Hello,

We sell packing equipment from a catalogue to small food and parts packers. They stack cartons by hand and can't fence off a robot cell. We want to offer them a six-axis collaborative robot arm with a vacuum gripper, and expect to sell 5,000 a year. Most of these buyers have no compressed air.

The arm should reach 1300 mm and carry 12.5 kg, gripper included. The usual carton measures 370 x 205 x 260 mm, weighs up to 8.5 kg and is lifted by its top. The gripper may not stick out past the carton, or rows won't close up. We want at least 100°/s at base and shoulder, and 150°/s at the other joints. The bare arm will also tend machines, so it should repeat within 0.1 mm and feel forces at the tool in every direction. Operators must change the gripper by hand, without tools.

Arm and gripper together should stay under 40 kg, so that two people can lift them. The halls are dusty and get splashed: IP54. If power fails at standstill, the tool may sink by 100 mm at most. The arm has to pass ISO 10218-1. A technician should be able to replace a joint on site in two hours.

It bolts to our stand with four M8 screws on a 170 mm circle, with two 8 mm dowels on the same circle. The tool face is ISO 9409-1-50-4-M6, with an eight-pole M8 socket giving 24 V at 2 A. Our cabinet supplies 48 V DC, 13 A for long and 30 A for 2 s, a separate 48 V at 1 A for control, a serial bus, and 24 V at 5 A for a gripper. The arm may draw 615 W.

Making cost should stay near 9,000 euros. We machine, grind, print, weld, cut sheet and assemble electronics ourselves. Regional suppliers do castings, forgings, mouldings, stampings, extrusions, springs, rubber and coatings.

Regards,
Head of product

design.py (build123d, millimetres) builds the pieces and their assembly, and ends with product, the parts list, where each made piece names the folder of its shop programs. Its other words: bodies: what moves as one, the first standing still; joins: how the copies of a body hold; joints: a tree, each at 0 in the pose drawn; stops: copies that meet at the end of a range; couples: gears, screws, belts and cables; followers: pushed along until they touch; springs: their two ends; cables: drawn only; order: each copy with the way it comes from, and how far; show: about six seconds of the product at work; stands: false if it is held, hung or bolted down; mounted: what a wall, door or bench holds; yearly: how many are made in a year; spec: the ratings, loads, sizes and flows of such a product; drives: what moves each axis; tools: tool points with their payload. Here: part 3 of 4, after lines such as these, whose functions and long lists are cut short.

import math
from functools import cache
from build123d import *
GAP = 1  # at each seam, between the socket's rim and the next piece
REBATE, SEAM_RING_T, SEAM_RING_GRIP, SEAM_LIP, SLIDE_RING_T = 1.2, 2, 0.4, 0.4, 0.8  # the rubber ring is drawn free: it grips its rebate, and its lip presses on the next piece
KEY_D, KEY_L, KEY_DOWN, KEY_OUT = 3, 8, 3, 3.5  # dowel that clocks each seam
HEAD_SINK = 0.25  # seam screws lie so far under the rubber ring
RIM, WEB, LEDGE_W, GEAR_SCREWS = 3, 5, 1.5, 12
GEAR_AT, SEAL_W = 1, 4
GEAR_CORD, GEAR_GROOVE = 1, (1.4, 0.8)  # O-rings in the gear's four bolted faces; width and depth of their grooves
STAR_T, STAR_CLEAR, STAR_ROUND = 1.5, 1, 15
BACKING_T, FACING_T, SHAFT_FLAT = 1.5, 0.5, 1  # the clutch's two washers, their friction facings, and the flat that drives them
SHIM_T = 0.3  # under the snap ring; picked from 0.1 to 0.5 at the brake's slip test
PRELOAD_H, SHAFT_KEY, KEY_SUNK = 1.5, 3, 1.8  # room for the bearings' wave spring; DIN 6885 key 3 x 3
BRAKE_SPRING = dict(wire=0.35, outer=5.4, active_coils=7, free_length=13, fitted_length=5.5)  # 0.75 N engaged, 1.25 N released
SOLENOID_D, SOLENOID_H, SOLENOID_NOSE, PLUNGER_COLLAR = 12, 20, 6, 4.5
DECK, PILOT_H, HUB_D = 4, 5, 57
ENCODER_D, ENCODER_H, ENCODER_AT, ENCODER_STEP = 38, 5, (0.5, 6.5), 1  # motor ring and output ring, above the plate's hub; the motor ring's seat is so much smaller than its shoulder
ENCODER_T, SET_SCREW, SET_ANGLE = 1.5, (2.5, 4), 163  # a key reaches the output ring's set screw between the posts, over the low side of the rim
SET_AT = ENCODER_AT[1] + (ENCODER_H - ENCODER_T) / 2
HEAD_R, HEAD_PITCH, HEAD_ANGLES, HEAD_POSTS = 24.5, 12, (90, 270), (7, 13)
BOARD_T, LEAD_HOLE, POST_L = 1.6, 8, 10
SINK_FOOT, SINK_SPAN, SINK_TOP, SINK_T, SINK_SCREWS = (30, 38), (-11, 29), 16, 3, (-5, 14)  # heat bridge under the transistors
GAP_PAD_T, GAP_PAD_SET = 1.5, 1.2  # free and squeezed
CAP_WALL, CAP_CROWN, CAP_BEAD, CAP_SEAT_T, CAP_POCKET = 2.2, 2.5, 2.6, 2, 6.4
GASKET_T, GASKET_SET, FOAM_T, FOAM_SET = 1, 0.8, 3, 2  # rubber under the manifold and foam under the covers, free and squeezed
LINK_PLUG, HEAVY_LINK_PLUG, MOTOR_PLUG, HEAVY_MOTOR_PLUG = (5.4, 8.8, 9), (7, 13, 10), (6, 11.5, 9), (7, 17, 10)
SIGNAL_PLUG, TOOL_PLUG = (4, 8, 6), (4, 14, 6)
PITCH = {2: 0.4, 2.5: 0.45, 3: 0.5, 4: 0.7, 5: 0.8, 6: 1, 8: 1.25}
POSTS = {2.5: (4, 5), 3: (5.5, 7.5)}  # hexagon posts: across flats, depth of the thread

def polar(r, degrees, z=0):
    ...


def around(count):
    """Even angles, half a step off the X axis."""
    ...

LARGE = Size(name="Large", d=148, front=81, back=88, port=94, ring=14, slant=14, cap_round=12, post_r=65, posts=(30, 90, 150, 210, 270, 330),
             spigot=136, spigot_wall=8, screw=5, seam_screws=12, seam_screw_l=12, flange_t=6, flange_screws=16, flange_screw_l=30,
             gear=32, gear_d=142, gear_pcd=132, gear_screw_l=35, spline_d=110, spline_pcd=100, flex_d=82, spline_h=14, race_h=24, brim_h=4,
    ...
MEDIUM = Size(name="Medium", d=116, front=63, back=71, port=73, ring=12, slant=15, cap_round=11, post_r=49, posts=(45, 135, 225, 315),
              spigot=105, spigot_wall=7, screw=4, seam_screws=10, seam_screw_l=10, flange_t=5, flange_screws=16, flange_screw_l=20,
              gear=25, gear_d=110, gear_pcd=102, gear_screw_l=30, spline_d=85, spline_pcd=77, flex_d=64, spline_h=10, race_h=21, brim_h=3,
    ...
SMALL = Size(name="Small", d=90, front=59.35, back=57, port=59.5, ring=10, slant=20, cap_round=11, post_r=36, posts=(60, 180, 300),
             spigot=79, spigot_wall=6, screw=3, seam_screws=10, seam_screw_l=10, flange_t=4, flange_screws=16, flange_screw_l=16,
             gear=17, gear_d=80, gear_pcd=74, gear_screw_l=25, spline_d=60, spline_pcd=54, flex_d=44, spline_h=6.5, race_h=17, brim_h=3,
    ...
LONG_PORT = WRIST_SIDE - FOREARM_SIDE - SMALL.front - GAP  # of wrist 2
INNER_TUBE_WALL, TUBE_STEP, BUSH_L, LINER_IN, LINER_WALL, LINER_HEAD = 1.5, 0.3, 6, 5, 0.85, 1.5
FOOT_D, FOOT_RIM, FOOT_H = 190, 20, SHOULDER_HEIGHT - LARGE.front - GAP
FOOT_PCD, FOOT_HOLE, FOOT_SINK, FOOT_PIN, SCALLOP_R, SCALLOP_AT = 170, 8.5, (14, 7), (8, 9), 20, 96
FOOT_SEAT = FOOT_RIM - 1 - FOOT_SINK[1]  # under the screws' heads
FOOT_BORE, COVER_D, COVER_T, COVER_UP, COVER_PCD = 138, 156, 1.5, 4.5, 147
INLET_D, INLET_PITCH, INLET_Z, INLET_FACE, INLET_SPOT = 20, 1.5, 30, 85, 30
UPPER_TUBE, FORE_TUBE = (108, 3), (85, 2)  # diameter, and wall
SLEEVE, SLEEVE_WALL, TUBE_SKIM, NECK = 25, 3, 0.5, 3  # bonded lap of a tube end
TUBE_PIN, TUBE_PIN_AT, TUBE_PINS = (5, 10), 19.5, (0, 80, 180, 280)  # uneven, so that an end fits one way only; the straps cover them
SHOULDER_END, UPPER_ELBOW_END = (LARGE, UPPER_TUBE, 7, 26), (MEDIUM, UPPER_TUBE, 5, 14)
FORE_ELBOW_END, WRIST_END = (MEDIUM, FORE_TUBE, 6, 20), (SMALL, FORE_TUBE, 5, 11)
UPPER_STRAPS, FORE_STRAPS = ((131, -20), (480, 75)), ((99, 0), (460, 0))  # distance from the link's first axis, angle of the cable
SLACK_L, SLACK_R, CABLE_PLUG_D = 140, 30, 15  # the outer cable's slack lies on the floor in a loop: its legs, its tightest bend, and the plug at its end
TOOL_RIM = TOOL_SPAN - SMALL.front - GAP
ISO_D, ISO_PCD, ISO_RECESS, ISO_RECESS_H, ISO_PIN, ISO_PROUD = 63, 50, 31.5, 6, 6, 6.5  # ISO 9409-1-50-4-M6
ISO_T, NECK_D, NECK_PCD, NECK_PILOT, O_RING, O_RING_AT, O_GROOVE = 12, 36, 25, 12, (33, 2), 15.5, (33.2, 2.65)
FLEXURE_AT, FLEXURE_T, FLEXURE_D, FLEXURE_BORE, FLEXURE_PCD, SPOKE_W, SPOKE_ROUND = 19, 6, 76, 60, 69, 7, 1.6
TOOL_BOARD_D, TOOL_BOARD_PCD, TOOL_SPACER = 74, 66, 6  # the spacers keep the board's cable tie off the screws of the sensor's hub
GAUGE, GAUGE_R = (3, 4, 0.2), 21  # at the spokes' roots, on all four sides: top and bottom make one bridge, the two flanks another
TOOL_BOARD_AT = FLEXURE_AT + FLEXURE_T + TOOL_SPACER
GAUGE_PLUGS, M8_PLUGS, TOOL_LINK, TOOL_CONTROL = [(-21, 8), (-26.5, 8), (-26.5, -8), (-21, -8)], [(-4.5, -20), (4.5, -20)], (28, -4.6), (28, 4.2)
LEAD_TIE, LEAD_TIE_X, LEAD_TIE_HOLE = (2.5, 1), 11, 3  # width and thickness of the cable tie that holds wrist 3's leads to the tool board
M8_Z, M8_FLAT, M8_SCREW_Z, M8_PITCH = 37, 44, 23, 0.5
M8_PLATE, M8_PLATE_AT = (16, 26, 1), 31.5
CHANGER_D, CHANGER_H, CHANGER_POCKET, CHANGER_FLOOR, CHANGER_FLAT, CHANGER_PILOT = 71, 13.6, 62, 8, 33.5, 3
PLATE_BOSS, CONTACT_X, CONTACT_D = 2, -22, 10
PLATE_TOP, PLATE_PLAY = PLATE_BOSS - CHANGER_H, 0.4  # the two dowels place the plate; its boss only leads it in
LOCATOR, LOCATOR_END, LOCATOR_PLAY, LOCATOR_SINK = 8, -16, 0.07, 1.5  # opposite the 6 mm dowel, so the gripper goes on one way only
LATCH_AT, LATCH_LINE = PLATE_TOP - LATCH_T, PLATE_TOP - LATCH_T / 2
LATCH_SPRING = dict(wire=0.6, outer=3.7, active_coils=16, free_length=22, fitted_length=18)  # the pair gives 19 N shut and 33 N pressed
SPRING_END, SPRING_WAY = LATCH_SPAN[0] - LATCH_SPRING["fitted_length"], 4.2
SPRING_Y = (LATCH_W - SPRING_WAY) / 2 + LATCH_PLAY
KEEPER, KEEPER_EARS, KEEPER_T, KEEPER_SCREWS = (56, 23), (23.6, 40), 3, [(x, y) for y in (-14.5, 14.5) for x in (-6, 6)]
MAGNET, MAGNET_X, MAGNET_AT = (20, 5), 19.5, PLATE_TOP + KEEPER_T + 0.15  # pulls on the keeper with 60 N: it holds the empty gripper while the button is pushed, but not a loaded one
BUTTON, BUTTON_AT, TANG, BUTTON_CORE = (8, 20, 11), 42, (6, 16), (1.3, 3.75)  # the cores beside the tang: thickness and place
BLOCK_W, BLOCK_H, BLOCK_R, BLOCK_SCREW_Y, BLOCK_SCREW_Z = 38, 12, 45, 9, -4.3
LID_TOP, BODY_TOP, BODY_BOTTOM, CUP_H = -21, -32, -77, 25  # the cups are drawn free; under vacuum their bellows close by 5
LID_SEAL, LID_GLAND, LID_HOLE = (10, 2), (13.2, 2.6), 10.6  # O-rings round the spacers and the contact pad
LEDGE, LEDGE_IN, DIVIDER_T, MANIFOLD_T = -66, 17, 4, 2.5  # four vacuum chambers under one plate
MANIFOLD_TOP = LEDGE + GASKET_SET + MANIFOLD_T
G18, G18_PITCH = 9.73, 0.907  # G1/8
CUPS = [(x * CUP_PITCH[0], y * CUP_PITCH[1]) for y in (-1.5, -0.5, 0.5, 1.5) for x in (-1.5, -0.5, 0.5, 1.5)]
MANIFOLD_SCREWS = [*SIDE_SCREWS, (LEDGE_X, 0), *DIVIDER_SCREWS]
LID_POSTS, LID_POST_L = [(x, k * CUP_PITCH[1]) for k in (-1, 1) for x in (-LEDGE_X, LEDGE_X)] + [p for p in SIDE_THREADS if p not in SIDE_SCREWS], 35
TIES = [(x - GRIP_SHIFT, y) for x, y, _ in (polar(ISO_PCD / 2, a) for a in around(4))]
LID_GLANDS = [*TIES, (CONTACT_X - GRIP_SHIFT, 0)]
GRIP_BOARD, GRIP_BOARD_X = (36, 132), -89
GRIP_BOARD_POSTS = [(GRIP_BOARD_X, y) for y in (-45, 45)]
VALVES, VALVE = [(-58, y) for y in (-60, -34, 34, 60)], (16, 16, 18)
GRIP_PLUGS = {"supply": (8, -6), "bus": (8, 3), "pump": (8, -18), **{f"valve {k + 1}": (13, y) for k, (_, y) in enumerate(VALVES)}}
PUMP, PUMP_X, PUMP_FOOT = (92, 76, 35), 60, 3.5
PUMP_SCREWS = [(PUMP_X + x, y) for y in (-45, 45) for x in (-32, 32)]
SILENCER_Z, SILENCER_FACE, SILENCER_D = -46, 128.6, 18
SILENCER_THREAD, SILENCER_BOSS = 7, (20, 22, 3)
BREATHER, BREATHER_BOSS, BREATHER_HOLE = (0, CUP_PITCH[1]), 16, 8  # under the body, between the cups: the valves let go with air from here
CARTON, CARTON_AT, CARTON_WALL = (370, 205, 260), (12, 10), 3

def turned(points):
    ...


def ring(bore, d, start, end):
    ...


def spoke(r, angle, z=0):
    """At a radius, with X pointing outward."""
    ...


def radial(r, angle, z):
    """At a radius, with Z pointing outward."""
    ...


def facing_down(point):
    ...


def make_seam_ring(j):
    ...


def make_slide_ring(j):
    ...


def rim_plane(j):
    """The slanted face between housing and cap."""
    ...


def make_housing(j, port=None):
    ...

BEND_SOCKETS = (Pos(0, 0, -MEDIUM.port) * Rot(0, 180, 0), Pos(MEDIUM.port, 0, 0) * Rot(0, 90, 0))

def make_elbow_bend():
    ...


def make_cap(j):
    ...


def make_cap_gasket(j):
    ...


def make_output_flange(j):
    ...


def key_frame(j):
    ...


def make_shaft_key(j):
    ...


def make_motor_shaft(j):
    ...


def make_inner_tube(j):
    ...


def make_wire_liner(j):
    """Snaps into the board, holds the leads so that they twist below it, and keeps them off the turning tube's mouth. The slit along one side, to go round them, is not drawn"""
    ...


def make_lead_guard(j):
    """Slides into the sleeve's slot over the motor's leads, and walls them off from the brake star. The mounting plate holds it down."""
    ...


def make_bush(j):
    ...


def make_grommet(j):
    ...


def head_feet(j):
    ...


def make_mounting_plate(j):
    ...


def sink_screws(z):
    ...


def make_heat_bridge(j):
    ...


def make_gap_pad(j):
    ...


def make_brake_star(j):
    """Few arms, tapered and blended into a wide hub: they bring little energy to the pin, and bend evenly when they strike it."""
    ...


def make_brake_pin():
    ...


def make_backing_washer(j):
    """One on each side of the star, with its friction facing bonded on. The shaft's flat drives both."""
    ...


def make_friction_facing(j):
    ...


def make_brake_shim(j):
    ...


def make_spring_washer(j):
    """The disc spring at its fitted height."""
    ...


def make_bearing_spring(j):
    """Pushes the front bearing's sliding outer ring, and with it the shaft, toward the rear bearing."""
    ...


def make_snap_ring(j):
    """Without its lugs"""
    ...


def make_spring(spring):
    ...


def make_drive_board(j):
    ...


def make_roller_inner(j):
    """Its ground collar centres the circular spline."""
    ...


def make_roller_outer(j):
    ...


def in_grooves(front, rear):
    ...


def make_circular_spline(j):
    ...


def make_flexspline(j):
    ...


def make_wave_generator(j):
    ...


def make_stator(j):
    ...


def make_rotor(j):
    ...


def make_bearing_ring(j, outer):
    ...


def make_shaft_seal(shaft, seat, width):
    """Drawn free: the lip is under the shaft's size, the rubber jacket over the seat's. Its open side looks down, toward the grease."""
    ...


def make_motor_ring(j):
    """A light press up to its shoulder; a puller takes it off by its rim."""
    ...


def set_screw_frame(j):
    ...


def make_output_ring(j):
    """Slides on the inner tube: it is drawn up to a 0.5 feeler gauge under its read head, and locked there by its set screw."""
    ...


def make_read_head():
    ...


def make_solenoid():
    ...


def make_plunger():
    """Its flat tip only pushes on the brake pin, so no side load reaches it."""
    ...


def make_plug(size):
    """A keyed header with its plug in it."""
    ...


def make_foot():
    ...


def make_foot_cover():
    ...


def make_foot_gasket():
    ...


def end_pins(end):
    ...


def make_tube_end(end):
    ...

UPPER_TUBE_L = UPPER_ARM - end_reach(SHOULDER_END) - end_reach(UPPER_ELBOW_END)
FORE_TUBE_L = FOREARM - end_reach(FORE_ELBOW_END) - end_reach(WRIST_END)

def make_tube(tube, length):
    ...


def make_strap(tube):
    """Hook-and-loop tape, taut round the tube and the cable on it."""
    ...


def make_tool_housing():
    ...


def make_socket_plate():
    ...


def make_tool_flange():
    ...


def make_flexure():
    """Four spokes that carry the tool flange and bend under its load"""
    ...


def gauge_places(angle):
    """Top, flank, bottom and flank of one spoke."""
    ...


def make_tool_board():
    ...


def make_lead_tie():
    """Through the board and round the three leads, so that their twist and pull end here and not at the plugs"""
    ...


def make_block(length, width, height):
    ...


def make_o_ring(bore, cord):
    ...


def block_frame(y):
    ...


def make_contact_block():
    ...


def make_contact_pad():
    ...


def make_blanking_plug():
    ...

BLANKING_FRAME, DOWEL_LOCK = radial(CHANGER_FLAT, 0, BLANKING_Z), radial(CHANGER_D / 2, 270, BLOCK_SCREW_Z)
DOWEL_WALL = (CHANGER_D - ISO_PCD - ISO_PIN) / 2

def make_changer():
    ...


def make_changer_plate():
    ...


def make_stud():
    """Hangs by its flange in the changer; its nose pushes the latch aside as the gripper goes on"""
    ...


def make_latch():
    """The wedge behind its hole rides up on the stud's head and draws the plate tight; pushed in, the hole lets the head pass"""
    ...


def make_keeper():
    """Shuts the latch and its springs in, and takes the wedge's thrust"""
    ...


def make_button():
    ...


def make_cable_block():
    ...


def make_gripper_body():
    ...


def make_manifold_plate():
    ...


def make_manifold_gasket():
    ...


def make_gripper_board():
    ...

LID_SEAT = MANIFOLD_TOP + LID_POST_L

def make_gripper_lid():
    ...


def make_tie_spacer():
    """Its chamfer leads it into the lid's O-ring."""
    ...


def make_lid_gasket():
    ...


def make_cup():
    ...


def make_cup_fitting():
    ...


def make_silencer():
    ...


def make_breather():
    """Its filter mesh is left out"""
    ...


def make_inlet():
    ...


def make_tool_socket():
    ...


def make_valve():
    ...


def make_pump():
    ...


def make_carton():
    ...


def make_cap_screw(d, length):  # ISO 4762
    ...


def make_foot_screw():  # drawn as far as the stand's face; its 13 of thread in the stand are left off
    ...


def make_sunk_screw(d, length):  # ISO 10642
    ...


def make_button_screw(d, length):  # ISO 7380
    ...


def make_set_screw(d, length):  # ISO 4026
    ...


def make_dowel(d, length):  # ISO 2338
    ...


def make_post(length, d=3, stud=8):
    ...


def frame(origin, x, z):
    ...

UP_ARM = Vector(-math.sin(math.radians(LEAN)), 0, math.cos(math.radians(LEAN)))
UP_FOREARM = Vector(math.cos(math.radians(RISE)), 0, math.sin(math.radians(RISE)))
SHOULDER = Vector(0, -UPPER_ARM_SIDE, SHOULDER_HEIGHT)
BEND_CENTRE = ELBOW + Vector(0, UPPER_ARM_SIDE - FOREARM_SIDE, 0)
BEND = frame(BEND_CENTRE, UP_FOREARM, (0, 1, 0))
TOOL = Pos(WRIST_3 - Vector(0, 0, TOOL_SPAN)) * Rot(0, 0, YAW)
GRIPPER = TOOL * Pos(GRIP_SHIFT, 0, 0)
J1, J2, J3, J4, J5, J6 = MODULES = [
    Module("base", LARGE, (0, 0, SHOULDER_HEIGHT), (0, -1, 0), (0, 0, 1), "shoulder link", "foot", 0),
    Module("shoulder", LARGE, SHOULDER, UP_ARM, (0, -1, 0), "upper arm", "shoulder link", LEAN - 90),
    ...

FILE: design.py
class Seam:
    """A socket, and the spigot of a module's output flange or of a tube end in it."""

    def __init__(self, size, place, link, module=None):
        self.size, self.frame, self.link, self.spigot = size, place, link, place * Pos(0, 0, GAP)
        if module:
            module.seam = self


SEAMS = [Seam(LARGE, Pos(0, 0, FOOT_H), "foot", J1), Seam(LARGE, J1.socket, "shoulder link", J2), Seam(LARGE, J2.socket, "upper arm"), Seam(MEDIUM, J3.socket, "upper arm"),
         Seam(MEDIUM, BEND * BEND_SOCKETS[0], "forearm", J3), Seam(MEDIUM, BEND * BEND_SOCKETS[1], "forearm"), Seam(SMALL, J4.socket, "forearm"),
         Seam(SMALL, J5.socket, "wrist link 1", J4), Seam(SMALL, J6.socket, "wrist link 2", J5), Seam(SMALL, TOOL * Pos(0, 0, TOOL_RIM), "tool link", J6)]
HERE = [Pos()]


def at_pin(j, height):
    return [Pos(polar(j.pin_r, j.pin_angle, height))]


def on_board(j, *plugs):
    return [Pos(*j.plugs[p], j.board_at + BOARD_T) for p in plugs]


def link_plugs(j, plug):
    return on_board(j, *[name for name, size in (("centre", j.centre_plug), ("port", j.link_plug)) if size == plug])


# What a module holds: the side that carries each piece, and its places there
FITTINGS = {
    "cap": ("case", lambda j: HERE),
    "cap gasket": ("case", lambda j: [rim_plane(j).offset((FOAM_SET - FOAM_T) / 2).location]),
    "stator": ("case", lambda j: HERE),
    "lead guard": ("case", lambda j: HERE),
    "shaft seal": ("case", lambda j: [Pos(0, 0, j.shoulder)]),
    "flexspline": ("case", lambda j: HERE),
    "brim O ring": ("case", lambda j: in_grooves(j.brim, j.shoulder)),
    "roller bearing outer ring": ("case", lambda j: HERE),
    "gear screw": ("case", lambda j: [facing_down(polar(j.gear_pcd / 2, a, j.spline_top + 1)) for a in around(GEAR_SCREWS)]),
    "mounting plate": ("case", lambda j: HERE),
    "rear bearing outer ring": ("case", lambda j: [Pos(0, 0, j.bearing_at)]),
    "drive board": ("case", lambda j: [Pos(0, 0, j.board_at)]),
    "board post": ("case", lambda j: [spoke(j.post_r, a, j.plate_at + DECK) for a in j.posts]),
    "Short head post": ("case", lambda j: head_feet(j)[:2]),
    "Long head post": ("case", lambda j: head_feet(j)[2:]),
    "Brake solenoid": ("case", lambda j: at_pin(j, j.plate_at + DECK)),
    "Brake spring": ("case", lambda j: at_pin(j, j.spring_at)),
    "Encoder read head": ("case", lambda j: [spoke(HEAD_R, a, z) for a, z in zip(HEAD_ANGLES, j.head_at)]),
    "Read head screw": ("case", lambda j: [p * Pos(0, 0, HEAD_POSTS[k // 2] + BOARD_T) for k, p in enumerate(head_feet(j))]),
    "Cap post": ("case", lambda j: [spoke(j.post_r, a, j.board_at + BOARD_T) for a in j.posts]),
    "Cap screw": ("case", lambda j: [spoke(j.post_r, a, j.post_top + CAP_SEAT_T) for a in j.posts]),
    "wire liner": ("case", lambda j: [Pos(0, 0, j.board_at)]),
    "heat bridge": ("case", lambda j: j.heavy * [Pos(0, 0, j.plate_at + DECK)]),
    "Heat bridge screw": ("case", lambda j: j.heavy * [facing_down(p) for p in sink_screws(j.plate_at)]),
    "gap pad": ("case", lambda j: j.heavy * [Pos(j.bridge_end - j.sink_top / 2, sum(SINK_SPAN) / 2, j.board_at - (GAP_PAD_SET + GAP_PAD_T) / 2)]),
    "Link plug": ("case", lambda j: link_plugs(j, LINK_PLUG)),
    "Heavy link plug": ("case", lambda j: link_plugs(j, HEAVY_LINK_PLUG)),
    "Motor plug": ("case", lambda j: [] if j.heavy else on_board(j, "motor")),
    "Heavy motor plug": ("case", lambda j: j.heavy * on_board(j, "motor")),
    "Signal plug": ("case", lambda j: on_board(j, "motor encoder", "output encoder", "brake", "thermistor", "centre control", "port control")),
    "Brake pin": ("pin", lambda j: at_pin(j, j.pin_at)),
    "Solenoid plunger": ("plunger", lambda j: at_pin(j, j.plate_at + DECK)),
    "motor shaft": ("rotor", lambda j: HERE),
    "rotor": ("rotor", lambda j: HERE),
    "wave generator": ("rotor", lambda j: HERE),
    "front bearing inner ring": ("rotor", lambda j: [Pos(0, 0, GEAR_AT - j.bearing[2])]),
    "rear bearing inner ring": ("rotor", lambda j: [Pos(0, 0, j.bearing_at)]),
    "brake star": ("star", lambda j: [Pos(0, 0, j.star_at) * Rot(0, 0, j.pin_angle)]),
    "backing washer": ("rotor", lambda j: [Pos(0, 0, j.clutch_at), Pos(0, 0, j.disc_at - BACKING_T)]),
    "friction facing": ("rotor", lambda j: [Pos(0, 0, j.star_at - FACING_T), Pos(0, 0, j.star_at + STAR_T)]),
    "shaft key": ("rotor", lambda j: [key_frame(j)]),
    "spring washer": ("rotor", lambda j: [Pos(0, 0, j.disc_at)]),
    "brake shim": ("rotor", lambda j: [Pos(0, 0, j.clip_at - SHIM_T)]),
    "snap ring": ("rotor", lambda j: [Pos(0, 0, j.clip_at)]),
    "bush": ("rotor", lambda j: [Pos(0, 0, j.hub_top + ENCODER_AT[0] + ENCODER_H - BUSH_L)]),
    "motor encoder ring": ("rotor", lambda j: HERE),
    "output flange": ("output", lambda j: HERE),
    "circular spline": ("output", lambda j: HERE),
    "spline O ring": ("output", lambda j: in_grooves(GEAR_AT, j.spline_top)),
    "nose seal": ("output", lambda j: [facing_down((0, 0, j.nose_at))]),
    "roller bearing inner ring": ("output", lambda j: HERE),
    "front bearing outer ring": ("output", lambda j: [Pos(0, 0, GEAR_AT - j.bearing[2])]),
    "bearing spring": ("output", lambda j: [Pos(0, 0, j.nose_at)]),
    "flange screw": ("output", lambda j: [facing_down(polar(j.spline_pcd / 2, a, GEAR_AT - j.flange_t)) for a in around(j.flange_screws)]),
    "inner tube": ("output", lambda j: HERE),
    "grommet": ("output", lambda j: HERE),
    "output encoder ring": ("tube", lambda j: HERE),
    "Encoder set screw": ("tube", lambda j: [set_screw_frame(j)]),
    "slide ring": ("output", lambda j: [Pos(0, 0, -GAP)]),
}

SEAM_FITTINGS = {
    "seam ring": lambda j: HERE,
    "seam screw": lambda j: [radial(j.r - REBATE - HEAD_SINK, a, -j.screw_down) for a in around(j.seam_screws)],
    "Seam dowel": lambda j: [radial(j.spigot / 2 + KEY_OUT - KEY_L, 0, -KEY_DOWN)],
}


def places(owner, role):
    if role in SEAM_FITTINGS:
        return [owner.frame * p for p in SEAM_FITTINGS[role](owner.size)]
    side, where = FITTINGS[role]
    return [(owner.seam.spigot if side == "output" else owner.frame) * p for p in where(owner.size)]


def owners(role, size):
    """A role with a capital is one piece for all three sizes."""
    return [o for o in (SEAMS if role in SEAM_FITTINGS else MODULES) if role[0].isupper() or o.size is size]


def fitted(piece, role, size=None):
    return [place * piece for owner in owners(role, size) for place in places(owner, role)]


def copies(owner, role):
    among = owners(role, owner.size)
    before = sum(len(places(o, role)) for o in among[:among.index(owner)])
    name = role if role[0].isupper() else f"{owner.size.name} {role}"
    return [f"{name}-{before + k + 1}" for k in range(len(places(owner, role)))]


def one(owner, role):
    return copies(owner, role)[0]


def numbered(name, count):
    return [f"{name}-{k + 1}" for k in range(count)]


STRAPS = [frame(start + way * distance, (0, 1, 0), way) * Rot(0, 0, -angle) for start, way, straps in ((SHOULDER, UP_ARM, UPPER_STRAPS), (BEND_CENTRE, UP_FOREARM, FORE_STRAPS)) for distance, angle in straps]
TUBE_ENDS = {"Upper tube shoulder end-1": (SEAMS[2], SHOULDER_END), "Upper tube elbow end-1": (SEAMS[3], UPPER_ELBOW_END),
             "Forearm elbow end-1": (SEAMS[5], FORE_ELBOW_END), "Forearm wrist end-1": (SEAMS[6], WRIST_END)}
TUBE_DOWELS = [(name, seam, seam.spigot * place) for name, (seam, end) in TUBE_ENDS.items() for place in end_pins(end)]
TOOL_BOARD = TOOL * Pos(0, 0, TOOL_BOARD_AT)
GRIPPER_BOARD = GRIPPER * Pos(GRIP_BOARD_X, 0, MANIFOLD_TOP + POST_L)
INLET = radial(INLET_FACE, 180, INLET_Z)
CABLE_END = Pos(-150, -75, 0)
CABLE_PLUG = CABLE_END * Pos(0, 0, CABLE_PLUG_D / 2) * Rot(0, -90, 0)


def on_gripper(points, z):
    return [GRIPPER * Pos(x, y, z) for x, y in points]


def on_tool(pcd, count, z):
    return [TOOL * spoke(pcd / 2, a, z) for a in around(count)]


def at_each(where, piece):
    return [place * piece for place in where]


if __name__ == "__main__":
    assembly = Compound(children=[
        Pos() * make_foot(),  # Foot-1
        *at_each([Pos(polar(FOOT_PCD / 2, a, FOOT_SEAT)) for a in around(4)], make_foot_screw()),  # Foot screw
        Pos(0, 0, COVER_UP - (GASKET_SET + GASKET_T) / 2) * make_foot_gasket(),  # Foot gasket-1
        Pos(0, 0, COVER_UP - GASKET_SET - COVER_T) * make_foot_cover(),  # Foot cover-1
        *at_each([facing_down(polar(COVER_PCD / 2, a, COVER_UP - GASKET_SET - COVER_T)) for a in around(6)], make_button_screw(3, 8)),  # Cover screw
        INLET * make_inlet(),  # Base connector-1
        *at_each([J1.frame, J2.frame], make_housing(LARGE)),  # Large housing
        J3.frame * make_housing(MEDIUM),  # Medium housing-1
        *at_each([J4.frame, J6.frame], make_housing(SMALL)),  # Small housing
        J5.frame * make_housing(SMALL, LONG_PORT),  # Small long housing-1
        BEND * make_elbow_bend(),  # Elbow bend-1
        SEAMS[2].spigot * make_tube_end(SHOULDER_END),  # Upper tube shoulder end-1
        SEAMS[2].spigot * Pos(0, 0, SHOULDER_END[3] + NECK) * make_tube(UPPER_TUBE, UPPER_TUBE_L),  # Upper tube-1
        SEAMS[3].spigot * make_tube_end(UPPER_ELBOW_END),  # Upper tube elbow end-1
        SEAMS[5].spigot * make_tube_end(FORE_ELBOW_END),  # Forearm elbow end-1
        SEAMS[5].spigot * Pos(0, 0, FORE_ELBOW_END[3] + NECK) * make_tube(FORE_TUBE, FORE_TUBE_L),  # Forearm tube-1
        SEAMS[6].spigot * make_tube_end(WRIST_END),  # Forearm wrist end-1
        *fitted(make_cap(LARGE), "cap", LARGE),  # Large cap
        *fitted(make_cap_gasket(LARGE), "cap gasket", LARGE),  # Large cap gasket
        *fitted(make_seam_ring(LARGE), "seam ring", LARGE),  # Large seam ring
        *fitted(make_sunk_screw(LARGE.screw, LARGE.seam_screw_l), "seam screw", LARGE),  # Large seam screw
        *fitted(make_slide_ring(LARGE), "slide ring", LARGE),  # Large slide ring
        *fitted(make_output_flange(LARGE), "output flange", LARGE),  # Large output flange
        *fitted(make_cap_screw(LARGE.screw, LARGE.flange_screw_l), "flange screw", LARGE),  # Large flange screw
        *fitted(make_circular_spline(LARGE), "circular spline", LARGE),  # Large circular spline
        *fitted(make_flexspline(LARGE), "flexspline", LARGE),  # Large flexspline
        *fitted(make_wave_generator(LARGE), "wave generator", LARGE),  # Large wave generator
        *fitted(make_roller_inner(LARGE), "roller bearing inner ring", LARGE),  # Large roller bearing inner ring
        *fitted(make_roller_outer(LARGE), "roller bearing outer ring", LARGE),  # Large roller bearing outer ring
        *fitted(make_cap_screw(LARGE.screw, LARGE.gear_screw_l), "gear screw", LARGE),  # Large gear screw
        *fitted(make_shaft_seal(*LARGE.seal, SEAL_W), "shaft seal", LARGE),  # Large shaft seal
        *fitted(make_shaft_seal(*LARGE.nose_seal), "nose seal", LARGE),  # Large nose seal
        *fitted(make_o_ring(LARGE.spline_seal, GEAR_CORD), "spline O ring", LARGE),  # Large spline O ring
        *fitted(make_o_ring(LARGE.brim_seal, GEAR_CORD), "brim O ring", LARGE),  # Large brim O ring
        *fitted(make_stator(LARGE), "stator", LARGE),  # Large stator
        *fitted(make_lead_guard(LARGE), "lead guard", LARGE),  # Large lead guard
        *fitted(make_rotor(LARGE), "rotor", LARGE),  # Large rotor
        *fitted(make_motor_shaft(LARGE), "motor shaft", LARGE),  # Large motor shaft
        *fitted(make_bearing_ring(LARGE, False), "front bearing inner ring", LARGE),  # Large front bearing inner ring
        *fitted(make_bearing_ring(LARGE, True), "front bearing outer ring", LARGE),  # Large front bearing outer ring
        *fitted(make_bearing_ring(LARGE, False), "rear bearing inner ring", LARGE),  # Large rear bearing inner ring
        *fitted(make_bearing_ring(LARGE, True), "rear bearing outer ring", LARGE),  # Large rear bearing outer ring
        *fitted(make_brake_star(LARGE), "brake star", LARGE),  # Large brake star
        *fitted(make_backing_washer(LARGE), "backing washer", LARGE),  # Large backing washer
        *fitted(make_friction_facing(LARGE), "friction facing", LARGE),  # Large friction facing
        *fitted(make_brake_shim(LARGE), "brake shim", LARGE),  # Large brake shim
        *fitted(make_shaft_key(LARGE), "shaft key", LARGE),  # Large shaft key
        *fitted(make_bearing_spring(LARGE), "bearing spring", LARGE),  # Large bearing spring
        *fitted(make_spring_washer(LARGE), "spring washer", LARGE),  # Large spring washer
        *fitted(make_snap_ring(LARGE), "snap ring", LARGE),  # Large snap ring
        *fitted(make_mounting_plate(LARGE), "mounting plate", LARGE),  # Large mounting plate
        *fitted(make_inner_tube(LARGE), "inner tube", LARGE),  # Large inner tube
        *fitted(make_grommet(LARGE), "grommet", LARGE),  # Large grommet
        *fitted(make_bush(LARGE), "bush", LARGE),  # Large bush
        *fitted(make_motor_ring(LARGE), "motor encoder ring", LARGE),  # Large motor encoder ring
        *fitted(make_output_ring(LARGE), "output encoder ring", LARGE),  # Large output encoder ring
        *fitted(make_post(LARGE.board_post, 3, 10), "board post", LARGE),  # Large board post
        *fitted(make_drive_board(LARGE), "drive board", LARGE),  # Large drive board
        *fitted(make_wire_liner(LARGE), "wire liner", LARGE),  # Large wire liner
        *fitted(make_heat_bridge(LARGE), "heat bridge", LARGE),  # Large heat bridge
        *fitted(make_gap_pad(LARGE), "gap pad", LARGE),  # Large gap pad
        *fitted(make_cap(MEDIUM), "cap", MEDIUM),  # Medium cap
        *fitted(make_cap_gasket(MEDIUM), "cap gasket", MEDIUM),  # Medium cap gasket
        *fitted(make_seam_ring(MEDIUM), "seam ring", MEDIUM),  # Medium seam ring
        *fitted(make_sunk_screw(MEDIUM.screw, MEDIUM.seam_screw_l), "seam screw", MEDIUM),  # Medium seam screw
        *fitted(make_slide_ring(MEDIUM), "slide ring", MEDIUM),  # Medium slide ring
        *fitted(make_output_flange(MEDIUM), "output flange", MEDIUM),  # Medium output flange
        *fitted(make_cap_screw(MEDIUM.screw, MEDIUM.flange_screw_l), "flange screw", MEDIUM),  # Medium flange screw
        *fitted(make_circular_spline(MEDIUM), "circular spline", MEDIUM),  # Medium circular spline
        *fitted(make_flexspline(MEDIUM), "flexspline", MEDIUM),  # Medium flexspline
        *fitted(make_wave_generator(MEDIUM), "wave generator", MEDIUM),  # Medium wave generator
        *fitted(make_roller_inner(MEDIUM), "roller bearing inner ring", MEDIUM),  # Medium roller bearing inner ring
        *fitted(make_roller_outer(MEDIUM), "roller bearing outer ring", MEDIUM),  # Medium roller bearing outer ring
        *fitted(make_cap_screw(MEDIUM.screw, MEDIUM.gear_screw_l), "gear screw", MEDIUM),  # Medium gear screw
        *fitted(make_shaft_seal(*MEDIUM.seal, SEAL_W), "shaft seal", MEDIUM),  # Medium shaft seal
        *fitted(make_shaft_seal(*MEDIUM.nose_seal), "nose seal", MEDIUM),  # Medium nose seal
        *fitted(make_o_ring(MEDIUM.spline_seal, GEAR_CORD), "spline O ring", MEDIUM),  # Medium spline O ring
        *fitted(make_o_ring(MEDIUM.brim_seal, GEAR_CORD), "brim O ring", MEDIUM),  # Medium brim O ring
        *fitted(make_stator(MEDIUM), "stator", MEDIUM),  # Medium stator
        *fitted(make_lead_guard(MEDIUM), "lead guard", MEDIUM),  # Medium lead guard
        *fitted(make_rotor(MEDIUM), "rotor", MEDIUM),  # Medium rotor
        *fitted(make_motor_shaft(MEDIUM), "motor shaft", MEDIUM),  # Medium motor shaft
        *fitted(make_bearing_ring(MEDIUM, False), "front bearing inner ring", MEDIUM),  # Medium front bearing inner ring
        *fitted(make_bearing_ring(MEDIUM, True), "front bearing outer ring", MEDIUM),  # Medium front bearing outer ring
        *fitted(make_bearing_ring(MEDIUM, False), "rear bearing inner ring", MEDIUM),  # Medium rear bearing inner ring
        *fitted(make_bearing_ring(MEDIUM, True), "rear bearing outer ring", MEDIUM),  # Medium rear bearing outer ring
        *fitted(make_brake_star(MEDIUM), "brake star", MEDIUM),  # Medium brake star
        *fitted(make_backing_washer(MEDIUM), "backing washer", MEDIUM),  # Medium backing washer
        *fitted(make_friction_facing(MEDIUM), "friction facing", MEDIUM),  # Medium friction facing
        *fitted(make_brake_shim(MEDIUM), "brake shim", MEDIUM),  # Medium brake shim
        *fitted(make_shaft_key(MEDIUM), "shaft key", MEDIUM),  # Medium shaft key
        *fitted(make_bearing_spring(MEDIUM), "bearing spring", MEDIUM),  # Medium bearing spring
        *fitted(make_spring_washer(MEDIUM), "spring washer", MEDIUM),  # Medium spring washer
        *fitted(make_snap_ring(MEDIUM), "snap ring", MEDIUM),  # Medium snap ring
        *fitted(make_mounting_plate(MEDIUM), "mounting plate", MEDIUM),  # Medium mounting plate
        *fitted(make_inner_tube(MEDIUM), "inner tube", MEDIUM),  # Medium inner tube
        *fitted(make_grommet(MEDIUM), "grommet", MEDIUM),  # Medium grommet
        *fitted(make_bush(MEDIUM), "bush", MEDIUM),  # Medium bush
        *fitted(make_motor_ring(MEDIUM), "motor encoder ring", MEDIUM),  # Medium motor encoder ring
        *fitted(make_output_ring(MEDIUM), "output encoder ring", MEDIUM),  # Medium output encoder ring
        *fitted(make_post(MEDIUM.board_post, 3, 10), "board post", MEDIUM),  # Medium board post
        *fitted(make_drive_board(MEDIUM), "drive board", MEDIUM),  # Medium drive board
        *fitted(make_wire_liner(MEDIUM), "wire liner", MEDIUM),  # Medium wire liner
        *fitted(make_heat_bridge(MEDIUM), "heat bridge", MEDIUM),  # Medium heat bridge
        *fitted(make_gap_pad(MEDIUM), "gap pad", MEDIUM),  # Medium gap pad
        *fitted(make_cap(SMALL), "cap", SMALL),  # Small cap
        *fitted(make_cap_gasket(SMALL), "cap gasket", SMALL),  # Small cap gasket
        *fitted(make_seam_ring(SMALL), "seam ring", SMALL),  # Small seam ring
        *fitted(make_sunk_screw(SMALL.screw, SMALL.seam_screw_l), "seam screw", SMALL),  # Small seam screw
        *fitted(make_slide_ring(SMALL), "slide ring", SMALL),  # Small slide ring
        *fitted(make_output_flange(SMALL), "output flange", SMALL),  # Small output flange
        *fitted(make_cap_screw(SMALL.screw, SMALL.flange_screw_l), "flange screw", SMALL),  # Small flange screw
        *fitted(make_circular_spline(SMALL), "circular spline", SMALL),  # Small circular spline
        *fitted(make_flexspline(SMALL), "flexspline", SMALL),  # Small flexspline
        *fitted(make_wave_generator(SMALL), "wave generator", SMALL),  # Small wave generator
        *fitted(make_roller_inner(SMALL), "roller bearing inner ring", SMALL),  # Small roller bearing inner ring
        *fitted(make_roller_outer(SMALL), "roller bearing outer ring", SMALL),  # Small roller bearing outer ring
        *fitted(make_cap_screw(SMALL.screw, SMALL.gear_screw_l), "gear screw", SMALL),  # Small gear screw
        *fitted(make_shaft_seal(*SMALL.seal, SEAL_W), "shaft seal", SMALL),  # Small shaft seal
        *fitted(make_shaft_seal(*SMALL.nose_seal), "nose seal", SMALL),  # Small nose seal
        *fitted(make_o_ring(SMALL.spline_seal, GEAR_CORD), "spline O ring", SMALL),  # Small spline O ring
        *fitted(make_o_ring(SMALL.brim_seal, GEAR_CORD), "brim O ring", SMALL),  # Small brim O ring
        *fitted(make_stator(SMALL), "stator", SMALL),  # Small stator
        *fitted(make_lead_guard(SMALL), "lead guard", SMALL),  # Small lead guard
        *fitted(make_rotor(SMALL), "rotor", SMALL),  # Small rotor
        *fitted(make_motor_shaft(SMALL), "motor shaft", SMALL),  # Small motor shaft
        *fitted(make_bearing_ring(SMALL, False), "front bearing inner ring", SMALL),  # Small front bearing inner ring
        *fitted(make_bearing_ring(SMALL, True), "front bearing outer ring", SMALL),  # Small front bearing outer ring
        *fitted(make_bearing_ring(SMALL, False), "rear bearing inner ring", SMALL),  # Small rear bearing inner ring
        *fitted(make_bearing_ring(SMALL, True), "rear bearing outer ring", SMALL),  # Small rear bearing outer ring
        *fitted(make_brake_star(SMALL), "brake star", SMALL),  # Small brake star
        *fitted(make_backing_washer(SMALL), "backing washer", SMALL),  # Small backing washer
        *fitted(make_friction_facing(SMALL), "friction facing", SMALL),  # Small friction facing
        *fitted(make_brake_shim(SMALL), "brake shim", SMALL),  # Small brake shim
        *fitted(make_shaft_key(SMALL), "shaft key", SMALL),  # Small shaft key
        *fitted(make_bearing_spring(SMALL), "bearing spring", SMALL),  # Small bearing spring
        *fitted(make_spring_washer(SMALL), "spring washer", SMALL),  # Small spring washer
        *fitted(make_snap_ring(SMALL), "snap ring", SMALL),  # Small snap ring
        *fitted(make_mounting_plate(SMALL), "mounting plate", SMALL),  # Small mounting plate
        *fitted(make_inner_tube(SMALL), "inner tube", SMALL),  # Small inner tube
        *fitted(make_grommet(SMALL), "grommet", SMALL),  # Small grommet
        *fitted(make_bush(SMALL), "bush", SMALL),  # Small bush
        *fitted(make_motor_ring(SMALL), "motor encoder ring", SMALL),  # Small motor encoder ring
        *fitted(make_output_ring(SMALL), "output encoder ring", SMALL),  # Small output encoder ring
        *fitted(make_post(SMALL.board_post, 3, 10), "board post", SMALL),  # Small board post
        *fitted(make_drive_board(SMALL), "drive board", SMALL),  # Small drive board
        *fitted(make_wire_liner(SMALL), "wire liner", SMALL),  # Small wire liner
        *fitted(make_dowel(KEY_D, KEY_L), "Seam dowel"),  # Seam dowel
        *fitted(make_post(HEAD_POSTS[0], 2.5, 6), "Short head post"),  # Short head post
        *fitted(make_post(HEAD_POSTS[1], 2.5, 6), "Long head post"),  # Long head post
        *fitted(make_brake_pin(), "Brake pin"),  # Brake pin
        *fitted(make_spring(BRAKE_SPRING), "Brake spring"),  # Brake spring
        *fitted(make_solenoid(), "Brake solenoid"),  # Brake solenoid
        *fitted(make_plunger(), "Solenoid plunger"),  # Solenoid plunger
        *fitted(make_read_head(), "Encoder read head"),  # Encoder read head
        *fitted(make_set_screw(*SET_SCREW), "Encoder set screw"),  # Encoder set screw
        *fitted(make_cap_screw(2.5, 6), "Read head screw"),  # Read head screw
        *fitted(make_post(POST_L), "Cap post"),  # Cap post
        *fitted(make_button_screw(3, 8), "Cap screw"),  # Cap screw
        *fitted(make_plug(LINK_PLUG), "Link plug"),  # Link plug
        *fitted(make_plug(MOTOR_PLUG), "Motor plug"),  # Motor plug
        *fitted(make_plug(HEAVY_LINK_PLUG), "Heavy link plug"),  # Heavy link plug
        *fitted(make_plug(HEAVY_MOTOR_PLUG), "Heavy motor plug"),  # Heavy motor plug
        *fitted(make_plug(SIGNAL_PLUG), "Signal plug"),  # Signal plug
        *fitted(make_cap_screw(3, 10), "Heat bridge screw"),  # Heat bridge screw
        *at_each([place * Pos(0, 0, -TUBE_PIN[1] - 0.1) for *_, place in TUBE_DOWELS], make_dowel(*TUBE_PIN)),  # Tube dowel
        TOOL * make_tool_housing(),  # Tool housing-1
        TOOL * make_tool_flange(),  # Tool flange-1
        TOOL * Pos(0, 0, O_RING_AT) * make_o_ring(*O_RING),  # Flange O ring-1
        TOOL * Pos(0, 0, FLEXURE_AT) * make_flexure(),  # Force sensor body-1
        *at_each(on_tool(FLEXURE_PCD, 8, FLEXURE_AT + FLEXURE_T), make_cap_screw(3, 12)),  # Sensor rim screw
        *at_each(on_tool(NECK_PCD, 8, FLEXURE_AT + FLEXURE_T), make_cap_screw(4, 12)),  # Sensor hub screw
        *at_each([TOOL * place for a in around(4) for place in gauge_places(a)], make_block(*GAUGE)),  # Strain gauge
        *at_each(on_tool(TOOL_BOARD_PCD, 4, FLEXURE_AT + FLEXURE_T), ring(3.2, 6, 0, TOOL_SPACER)),  # Tool board spacer
        TOOL_BOARD * make_tool_board(),  # Tool board-1
        *at_each(on_tool(TOOL_BOARD_PCD, 4, TOOL_BOARD_AT + BOARD_T), make_cap_screw(3, 12)),  # Tool board screw
        TOOL_BOARD * Pos(*TOOL_LINK, BOARD_T) * make_plug(LINK_PLUG),  # Tool link plug-1
        TOOL_BOARD * Pos(*TOOL_CONTROL, BOARD_T) * make_plug(SIGNAL_PLUG),  # Tool control plug-1
        *at_each([TOOL_BOARD * Pos(*p, BOARD_T) for p in GAUGE_PLUGS], make_plug(TOOL_PLUG)),  # Tool signal plug
        *at_each([TOOL_BOARD * Pos(*p, BOARD_T) * Rot(0, 0, 90) for p in M8_PLUGS], make_plug(SIGNAL_PLUG)),  # Tool socket plug
        TOOL_BOARD * Pos(LEAD_TIE_X, 0, 0) * make_lead_tie(),  # Lead tie-1
        TOOL * radial(M8_FLAT, 270, M8_PLATE_AT) * make_socket_plate(),  # Socket plate-1
        TOOL * radial(M8_FLAT + M8_PLATE[2], 270, M8_SCREW_Z) * make_button_screw(3, 6),  # Socket plate screw-1
        TOOL * radial(M8_FLAT + M8_PLATE[2], 270, M8_Z) * make_tool_socket(),  # Tool socket-1
        TOOL * Pos(polar(ISO_PCD / 2, 270, LOCATOR_END)) * make_dowel(ISO_PIN, 22),  # Changer dowel-1
        TOOL * Pos(polar(ISO_PCD / 2, 90, LOCATOR_END)) * make_dowel(LOCATOR, 16),  # Locating dowel-1
        TOOL * make_changer(),  # Changer-1
        *at_each([p * Rot(180, 0, 0) for p in on_tool(ISO_PCD, 4, -CHANGER_FLOOR)], make_button_screw(6, 16)),  # Changer screw
        TOOL * make_stud(),  # Changer stud-1
        TOOL * Pos(MAGNET_X, 0, MAGNET_AT) * ring(0, MAGNET[0], 0, MAGNET[1]),  # Changer magnet-1
        TOOL * Pos(CONTACT_X, 0, 0) * make_contact_block(),  # Contact block-1
        TOOL * BLANKING_FRAME * make_blanking_plug(),  # Blanking plug-1
        TOOL * DOWEL_LOCK * Pos(0, 0, 6 - DOWEL_WALL) * make_set_screw(4, 6),  # Changer set screw-1
        TOOL * make_cable_block(),  # Cable block-1
        *at_each([TOOL * block_frame(y) * Pos(0, 0, 4) for y in (-BLOCK_SCREW_Y, BLOCK_SCREW_Y)], make_cap_screw(3, 10)),  # Cable block screw
        TOOL * make_changer_plate(),  # Changer plate-1
        TOOL * Pos(CONTACT_X, 0, 0) * make_contact_pad(),  # Contact pad-1
        TOOL * Pos(0, 0, LATCH_AT) * make_latch(),  # Latch-1
        *at_each([TOOL * Pos(0, y, 0) * radial(SPRING_END, 0, LATCH_LINE) for y in (-SPRING_Y, SPRING_Y)], make_spring(LATCH_SPRING)),  # Latch spring
        TOOL * Pos(0, 0, PLATE_TOP) * make_keeper(),  # Latch keeper-1
        *at_each([TOOL * Pos(x, y, PLATE_TOP + KEEPER_T - HEAD_SINK) for x, y in KEEPER_SCREWS], make_sunk_screw(4, 10)),  # Keeper screw
        TOOL * radial(BUTTON_AT, 0, LATCH_LINE) * make_button(),  # Latch button-1
        GRIPPER * make_gripper_body(),  # Gripper body-1
        GRIPPER * Pos(0, 0, LEDGE + (GASKET_SET - GASKET_T) / 2) * make_manifold_gasket(),  # Manifold gasket-1
        GRIPPER * Pos(0, 0, LEDGE + GASKET_SET) * make_manifold_plate(),  # Manifold plate-1
        *at_each(on_gripper(MANIFOLD_SCREWS, MANIFOLD_TOP), make_cap_screw(3, 10)),  # Manifold screw
        *at_each(on_gripper(LID_POSTS, MANIFOLD_TOP), make_post(LID_POST_L)),  # Lid post
        *at_each(on_gripper(GRIP_BOARD_POSTS, MANIFOLD_TOP), make_post(POST_L)),  # Gripper board post
        GRIPPER_BOARD * make_gripper_board(),  # Gripper board-1
        *at_each(on_gripper(GRIP_BOARD_POSTS, MANIFOLD_TOP + POST_L + BOARD_T), make_button_screw(3, 8)),  # Gripper board screw
        GRIPPER_BOARD * Pos(*GRIP_PLUGS["supply"], BOARD_T) * make_plug(LINK_PLUG),  # Gripper supply plug-1
        GRIPPER_BOARD * Pos(*GRIP_PLUGS["bus"], BOARD_T) * make_plug(SIGNAL_PLUG),  # Gripper bus plug-1
        GRIPPER_BOARD * Pos(*GRIP_PLUGS["pump"], BOARD_T) * make_plug(MOTOR_PLUG),  # Pump plug-1
        *at_each([GRIPPER_BOARD * Pos(*GRIP_PLUGS[f"valve {k}"], BOARD_T) for k in (1, 2, 3, 4)], make_plug(SIGNAL_PLUG)),  # Valve plug
        *at_each(on_gripper(VALVES, MANIFOLD_TOP), make_valve()),  # Vacuum valve
        GRIPPER * Pos(PUMP_X, 0, MANIFOLD_TOP) * make_pump(),  # Vacuum pump-1
        *at_each(on_gripper(PUMP_SCREWS, MANIFOLD_TOP + PUMP_FOOT), make_cap_screw(3, 12)),  # Pump screw
        GRIPPER * radial(SILENCER_FACE, 180, SILENCER_Z) * make_silencer(),  # Silencer-1
        GRIPPER * Pos(*BREATHER, BODY_BOTTOM) * make_breather(),  # Breather-1
        *at_each(on_gripper(TIES, LEDGE), make_tie_spacer()),  # Tie spacer
        *at_each([p * Rot(180, 0, 0) for p in on_gripper(TIES, BODY_BOTTOM + 5)], make_cap_screw(5, 60)),  # Tie screw
        GRIPPER * Pos(0, 0, BODY_TOP + (FOAM_SET - FOAM_T) / 2) * make_lid_gasket(),  # Lid gasket-1
        GRIPPER * make_gripper_lid(),  # Gripper lid-1
        *at_each(on_gripper(LID_GLANDS, LID_TOP - LID_GLAND[1] / 2), make_o_ring(*LID_SEAL)),  # Lid O ring
        *at_each(on_gripper(LID_POSTS, LID_SEAT + CAP_SEAT_T), make_button_screw(3, 8)),  # Lid screw
        *at_each(on_gripper(CUPS, BODY_BOTTOM), make_cup_fitting()),  # Cup fitting
        *at_each(on_gripper(CUPS, BODY_BOTTOM), make_cup()),  # Suction cup
        GRIPPER * Pos(*CARTON_AT, BODY_BOTTOM - CUP_H) * make_carton(),  # Carton-1
        *at_each(STRAPS[:2], make_strap(UPPER_TUBE)),  # Upper arm strap
        *at_each(STRAPS[2:], make_strap(FORE_TUBE)),  # Forearm strap
        CABLE_PLUG * turned([(0, 0), (4.5, 0), (7, 14), (7, 30), (CABLE_PLUG_D / 2, 30), (CABLE_PLUG_D / 2, 45), (0, 45)]),  # Tool cable plug-1
    ])

# ================================================================ the product
HOUSINGS = dict(zip(MODULES, ["Large housing-1", "Large housing-2", "Medium housing-1", "Small housing-1", "Small long housing-1", "Small housing-2"]))
GREY, BLUE, BRIGHT = "#77797b paint", "#a9cfe8 plastic", "aluminium"
WROUGHT, DIE_CAST, CHILL_CAST = "aluminium 6061-T6", "aluminium A380", "aluminium A356"


def made(name, material, finish, **more):
    return {name: {"folder": name.lower().replace(" ", "_"), "material": material, "finish": finish, **more}}


def bought(what, material, finish, grams, **more):
    return {"bought": what, "material": material, "finish": finish, "grams": grams, **more}


def thread(male, d, start, end, pitch=None, at=(0, 0)):
    return {"male": male, "d": d, "pitch": pitch or PITCH[d], "from": [*at[:2], start], "to": [*at[:2], end]}


def post(length, d=3, stud=8, metal="brass"):
    (flats, depth), (finish, density) = POSTS[d], {"brass": ("nickel", 8.5), "aluminium": ("aluminium", 2.7)}[metal]
    return bought(f"hexagon post M{d} x {length}, male and female", metal, finish, round(0.00083 * density * flats ** 2 * length, 1),
                  threads=[thread(True, d, 0, -stud), thread(False, d, length, length - depth)])

def sized_pieces(j):
    n, steel = j.name, "steel"
    spline_g, flex_g, cam_g, outer_g, inner_g = j.gear_g
    gear = f"strain wave reducer, hat type, size {j.gear}, 101:1, {j.gear_rating}"
    roller = f"crossed roller bearing {j.flex_d + 2} x {j.gear_d} x {j.race_h}, sealed, with a ground register for the gear"
    motor = f"frameless brushless motor {j.stator_d} x {j.stack}, 48 V, {j.motor}, thermistor in the winding"
    cooling = {**made(f"{n} heat bridge", "aluminium 6063-T6", BRIGHT),
               f"{n} gap pad": bought(f"self-adhesive insulating thermal gap pad {j.sink_top} x 40 x {GAP_PAD_T}", "silicone", "grey plastic", 2)}
    return {
        **made(f"{n} housing", DIE_CAST, GREY), **made(f"{n} cap", "PC-ABS", BLUE), **made(f"{n} cap gasket", "foam", "black rubber"),
        **made(f"{n} seam ring", "rubber NBR", "black rubber"), **made(f"{n} slide ring", "PTFE", "white plastic"),
        **made(f"{n} output flange", "aluminium 7075-T6", BRIGHT), **made(f"{n} motor shaft", "alloy steel 42CrMo4", steel),
        **made(f"{n} inner tube", "stainless steel 304", "stainless steel"), **made(f"{n} mounting plate", WROUGHT, BRIGHT),
        **made(f"{n} brake star", "spring steel", "blackened steel"), **made(f"{n} backing washer", "steel C45", "blackened steel"), **made(f"{n} drive board", "FR4", "green plastic"),
        **made(f"{n} wire liner", "rubber NBR", "black rubber"), **made(f"{n} lead guard", "rubber NBR", "black rubber"), **(cooling if j.heavy else {}),
        f"{n} circular spline": bought(gear, steel, steel, spline_g), f"{n} flexspline": bought(gear, steel, steel, flex_g),
        f"{n} wave generator": bought(gear, steel, steel, cam_g), f"{n} roller bearing outer ring": bought(roller, steel, steel, outer_g),
        f"{n} roller bearing inner ring": bought(roller, steel, steel, inner_g,
                                                 threads=[thread(False, j.screw, j.spline_top, j.spline_top + 2.5 * j.screw, at=polar(j.spline_pcd / 2, a)) for a in around(j.flange_screws)]),
        f"{n} stator": bought(motor, steel, "copper", j.stator_g), f"{n} rotor": bought(motor, steel, "nickel", j.rotor_g),
        **{f"{n} {end} bearing {part} ring": {"bought": f"BEARING {j.bearing_name}"} for end in ("front", "rear") for part in ("inner", "outer")},
        f"{n} shaft seal": bought(f"shaft seal {j.seal[0]} x {j.seal[1]} x {SEAL_W}", "rubber NBR", "black rubber", 2),
        f"{n} nose seal": bought("shaft seal {} x {} x {}".format(*j.nose_seal), "rubber NBR", "black rubber", 1.3),
        f"{n} spline O ring": {"bought": f"ORING {j.spline_seal}x{GEAR_CORD}"}, f"{n} brim O ring": {"bought": f"ORING {j.brim_seal}x{GEAR_CORD}"},
        f"{n} friction facing": bought(f"dry friction facing for torque limiters, {j.disc_d} x {j.star_seat + 0.4} x {FACING_T}, friction 0.3 to 0.4", "phenolic laminate", "brown plastic", 0.5),
        f"{n} brake shim": bought(f"shim ring DIN 988 {j.star_seat} x {j.shim_d} x {SHIM_T}", steel, steel, round(0.0062 * SHIM_T * (j.shim_d ** 2 - j.star_seat ** 2), 1)),
        f"{n} spring washer": bought(f"disc spring {j.disc_d} x {j.star_seat + 0.4} x {j.disc_t}, {j.disc_free} high when free", "spring steel", "blackened steel", round(0.0062 * j.disc_t * (j.disc_d ** 2 - j.star_seat ** 2), 1)),
        f"{n} bearing spring": bought(f"wave spring washer for a bore of {j.bearing[1]}, 3 high when free, 80 N at {PRELOAD_H}", "spring steel", steel, round(0.022 * j.bearing[1], 1), flexible=True),
        f"{n} shaft key": bought(f"parallel key DIN 6885 A 3 x 3 x {j.key_l}", steel, steel, round(0.065 * j.key_l, 1)),
        f"{n} snap ring": bought(f"snap ring, circlip DIN 471 {j.star_seat} x {j.clip_t}", "spring steel", "blackened steel", 2),
        f"{n} grommet": bought(f"cable grommet for a hole of {j.tube - 2}", "PA6", "black plastic", 0.2),
        f"{n} bush": bought(f"steel-backed plain bush {j.tube} x {j.tube + 2} x {BUSH_L}, dry running", steel, "zinc steel", 2),
        f"{n} motor encoder ring": bought(f"magnetic encoder ring {j.bearing[0] - ENCODER_STEP} H6 x {ENCODER_D}, absolute", steel, "blackened steel", 16),
        f"{n} output encoder ring": bought(f"magnetic encoder ring {j.tube} H6 x {ENCODER_D} on a set screw hub, absolute", steel, "blackened steel", 17,
                                           threads=[{"male": False, "d": SET_SCREW[0], "pitch": PITCH[SET_SCREW[0]], "from": polar(j.tube / 2 + SET_SCREW[1], SET_ANGLE, j.hub_top + SET_AT),
                                                     "to": polar(j.tube / 2, SET_ANGLE, j.hub_top + SET_AT)}]),
        f"{n} gear screw": {"bought": f"ISO4762 M{j.screw}x{j.gear_screw_l}"}, f"{n} flange screw": {"bought": f"ISO4762 M{j.screw}x{j.flange_screw_l}"},
        f"{n} board post": post(j.board_post, 3, 10), f"{n} seam screw": {"bought": f"ISO10642 M{j.screw}x{j.seam_screw_l}"}}


SOLENOID = "tubular push solenoid 12 x 20, 6 V 2 W, stroke 3; pulsed at 12 V it starts with 1.5 N, and it holds 3 N"
LINK_CONNECTOR = bought("keyed board connector with plug, 2 poles, 48 V 20 A", "PA6", "white plastic", 1.5)
MOTOR_CONNECTOR = bought("keyed board connector with plug, 3 poles, 48 V 20 A", "PA6", "white plastic", 1.5)
SIGNAL_CONNECTOR = bought("keyed board connector with plug, 4 poles, 2.5 A", "PA6", "white plastic", 0.3)
# Every screw, post, stud and threaded unit goes in with medium threadlocker, except the screws of the caps and the lid, which their gaskets keep tight.
PIECES = {
    **sized_pieces(LARGE), **sized_pieces(MEDIUM), **sized_pieces(SMALL),
    **made("Foot", WROUGHT, BRIGHT), **made("Foot cover", "aluminium 5052-H32", BRIGHT), **made("Foot gasket", "rubber NBR", "black rubber"),
    **made("Small long housing", DIE_CAST, GREY), **made("Elbow bend", CHILL_CAST, GREY),
    **made("Upper tube", "aluminium 6063-T6", BRIGHT), **made("Upper tube shoulder end", WROUGHT, BRIGHT), **made("Upper tube elbow end", WROUGHT, BRIGHT),
    **made("Forearm tube", "aluminium 6063-T6", BRIGHT), **made("Forearm elbow end", WROUGHT, BRIGHT), **made("Forearm wrist end", WROUGHT, BRIGHT),
    **made("Brake pin", "alloy steel 42CrMo4", "blackened steel"), **made("Brake spring", "spring steel", "steel"),
    **made("Tool housing", WROUGHT, BRIGHT), **made("Tool flange", "aluminium 7075-T6", BRIGHT), **made("Force sensor body", "aluminium 7075-T6", BRIGHT),
    **made("Tool board", "FR4", "green plastic"), **made("Socket plate", "stainless steel 304", "stainless steel"),
    **made("Changer", WROUGHT, BRIGHT), **made("Changer stud", "stainless steel 420", "stainless steel"), **made("Latch keeper", "stainless steel 430", "stainless steel"),
    **made("Changer plate", WROUGHT, "#3f86b0 paint"), **made("Latch", "stainless steel 420", "stainless steel"), **made("Latch spring", "stainless steel 304", "stainless steel"),
    **made("Latch button", "ABS", "#4a9bd4 plastic"), **made("Gripper body", DIE_CAST, "#d2d3d5 paint"), **made("Manifold gasket", "rubber NBR", "black rubber"),
    **made("Manifold plate", "aluminium 5052-H32", BRIGHT), **made("Gripper board", "FR4", "green plastic"), **made("Gripper lid", "PC-ABS", "#17191c plastic"),
    **made("Lid gasket", "foam", "black rubber"), **made("Suction cup", "silicone", "#e4e5df plastic"),
    **{name: {"bought": size} for name, size in {
        "Cover screw": "ISO7380 M3x8", "Seam dowel": "ISO2338 3x8", "Read head screw": "ISO4762 M2.5x6", "Encoder set screw": "ISO4026 M2.5x4",
        "Flange O ring": "ORING 33x2", "Sensor rim screw": "ISO4762 M3x12", "Sensor hub screw": "ISO4762 M4x12", "Tool board screw": "ISO4762 M3x12", "Changer dowel": "ISO2338 6x22",
        "Locating dowel": "ISO2338 8x16", "Keeper screw": "ISO10642 M4x10", "Changer magnet": "MAGNET 20x5",
        "Tube dowel": "ISO2338 5x10", "Heat bridge screw": "ISO4762 M3x10", "Lid O ring": "ORING 10x2", "Manifold screw": "ISO4762 M3x10",
        "Gripper board screw": "ISO7380 M3x8", "Pump screw": "ISO4762 M3x12", "Tie screw": "ISO4762 M5x60", "Lid screw": "ISO7380 M3x8"}.items()},
    **{name: {"bought": size, "finish": "zinc steel"} for name, size in {
        "Cap screw": "ISO7380 M3x8", "Socket plate screw": "ISO7380 M3x6", "Changer screw": "ISO7380 M6x16", "Changer set screw": "ISO4026 M4x6",
        "Cable block screw": "ISO4762 M3x10"}.items()},
    "Foot screw": bought("hexagon socket head screw M8 x 25, class 8.8", "steel", "zinc steel", 10, threads=[thread(True, 8, 0, -FOOT_SEAT)]),
    "Base connector": bought("panel connector M20, power 48 V 40 A, control supply and bus", "brass", "black plastic", 70, threads=[thread(True, INLET_D, 0, -12, INLET_PITCH)]),
    "Brake solenoid": bought(SOLENOID, "steel", "zinc steel", 14, threads=[thread(True, SOLENOID_NOSE, 0, -DECK, 0.75)]),
    "Solenoid plunger": bought(SOLENOID, "steel", "steel", 2),
    "Encoder read head": bought("absolute magnetic encoder read head with its lead, clock and data, 3.3 V", "FR4", "green plastic", 2),
    "Short head post": post(HEAD_POSTS[0], 2.5, 6), "Long head post": post(HEAD_POSTS[1], 2.5, 6),
    "Cap post": post(POST_L), "Gripper board post": post(POST_L), "Lid post": post(LID_POST_L, metal="aluminium"),
    "Link plug": LINK_CONNECTOR, "Tool link plug": LINK_CONNECTOR, "Gripper supply plug": LINK_CONNECTOR, "Motor plug": MOTOR_CONNECTOR, "Pump plug": MOTOR_CONNECTOR,
    "Heavy link plug": bought("keyed board connector with plug, 2 poles, 48 V 40 A", "PA6", "white plastic", 3),
    "Heavy motor plug": bought("keyed board connector with plug, 3 poles, 48 V 40 A", "PA6", "white plastic", 4),
    "Signal plug": SIGNAL_CONNECTOR, "Tool control plug": SIGNAL_CONNECTOR, "Tool socket plug": SIGNAL_CONNECTOR, "Gripper bus plug": SIGNAL_CONNECTOR, "Valve plug": SIGNAL_CONNECTOR,
    "Lead tie": bought("cable tie 2.5 x 100", "PA6", "black plastic", 0.1, flexible=True),
    "Blanking plug": bought("oval blanking plug 9 x 5", "rubber NBR", "black rubber", 0.1),
    "Tool signal plug": bought("keyed board connector with plug, 8 poles, 2.5 A", "PA6", "white plastic", 0.6),
    "Strain gauge": bought("foil strain gauge, half bridge, 1000 ohms", "PET", "orange plastic", 0.01),
    "Tool board spacer": bought(f"spacer sleeve 3.2 x 6 x {TOOL_SPACER}", "brass", "nickel", 1), "Tie spacer": bought("spacer sleeve 5.3 x 10 x 45", "aluminium", "aluminium", 6.9),
    "Tool socket": bought("panel socket M8, 8 poles, 24 V 2 A, with its cap", "brass", "nickel", 6, threads=[thread(True, 8, 0, -6, M8_PITCH)]),
    "Contact block": bought("keyed spring contact insert 10 mm with a side socket, 12 poles, 24 V 5 A", "PA6", "black plastic", 2),
    "Contact pad": bought("keyed contact pad insert 10 mm with its leads, 12 poles, 24 V 5 A", "PA6", "black plastic", 2),
    "Cable block": bought("moulded angle connector of the tool cable, with a keyed plug, 24 V 5 A", "PA6", "black plastic", 8),
    "Tool cable plug": bought("moulded plug M12, 8 poles, 24 V 5 A", "PA6", "black plastic", 18),
    "Vacuum valve": bought("3/2 vacuum valve with pressure sensor, on a swivel stud M5 with its seal, 24 V 1 W", "PA6", "black plastic", 25, threads=[thread(True, 5, 0, -MANIFOLD_T)]),
    "Vacuum pump": bought("brushless diaphragm vacuum pump, four heads, 48 L/min, 60% vacuum, 24 V 60 W", "aluminium", "dark grey paint", 620),
    "Silencer": bought("sintered exhaust silencer G1/8 with a hose nipple", "brass", "nickel", 14, threads=[thread(True, G18, 0, -SILENCER_THREAD, G18_PITCH)]),
    "Breather": bought("flat breather G1/8 with a 50 um mesh filter", "aluminium", BRIGHT, 2, threads=[thread(True, G18, 0, 6, G18_PITCH)]),
    "Cup fitting": bought("suction cup fitting G1/8 with a 50 um mesh filter, coated with sealant", "aluminium", BRIGHT, 3, threads=[thread(True, G18, 0, 6, G18_PITCH)]),
    "Upper arm strap": bought("hook-and-loop cable strap 25 x 450", "fabric", "black fabric", 9), "Forearm strap": bought("hook-and-loop cable strap 25 x 360", "fabric", "black fabric", 7),
    "Carton": bought("carton 370 x 205 x 260", "card", "#c79f76 paint", 400, prop=True),
}


def side_copies(module, side):
    return [c for role, (carrier, _) in FITTINGS.items() if carrier == side for c in copies(module, role)]


TOOL_PLUGS = ["Tool link plug-1", "Tool control plug-1", *numbered("Tool signal plug", 4), *numbered("Tool socket plug", 2)]
GRIPPER_PLUGS = ["Gripper supply plug-1", "Gripper bus plug-1", "Pump plug-1", *numbered("Valve plug", 4)]
PLUG_ROLES = ("Link plug", "Heavy link plug", "Motor plug", "Heavy motor plug", "Signal plug")
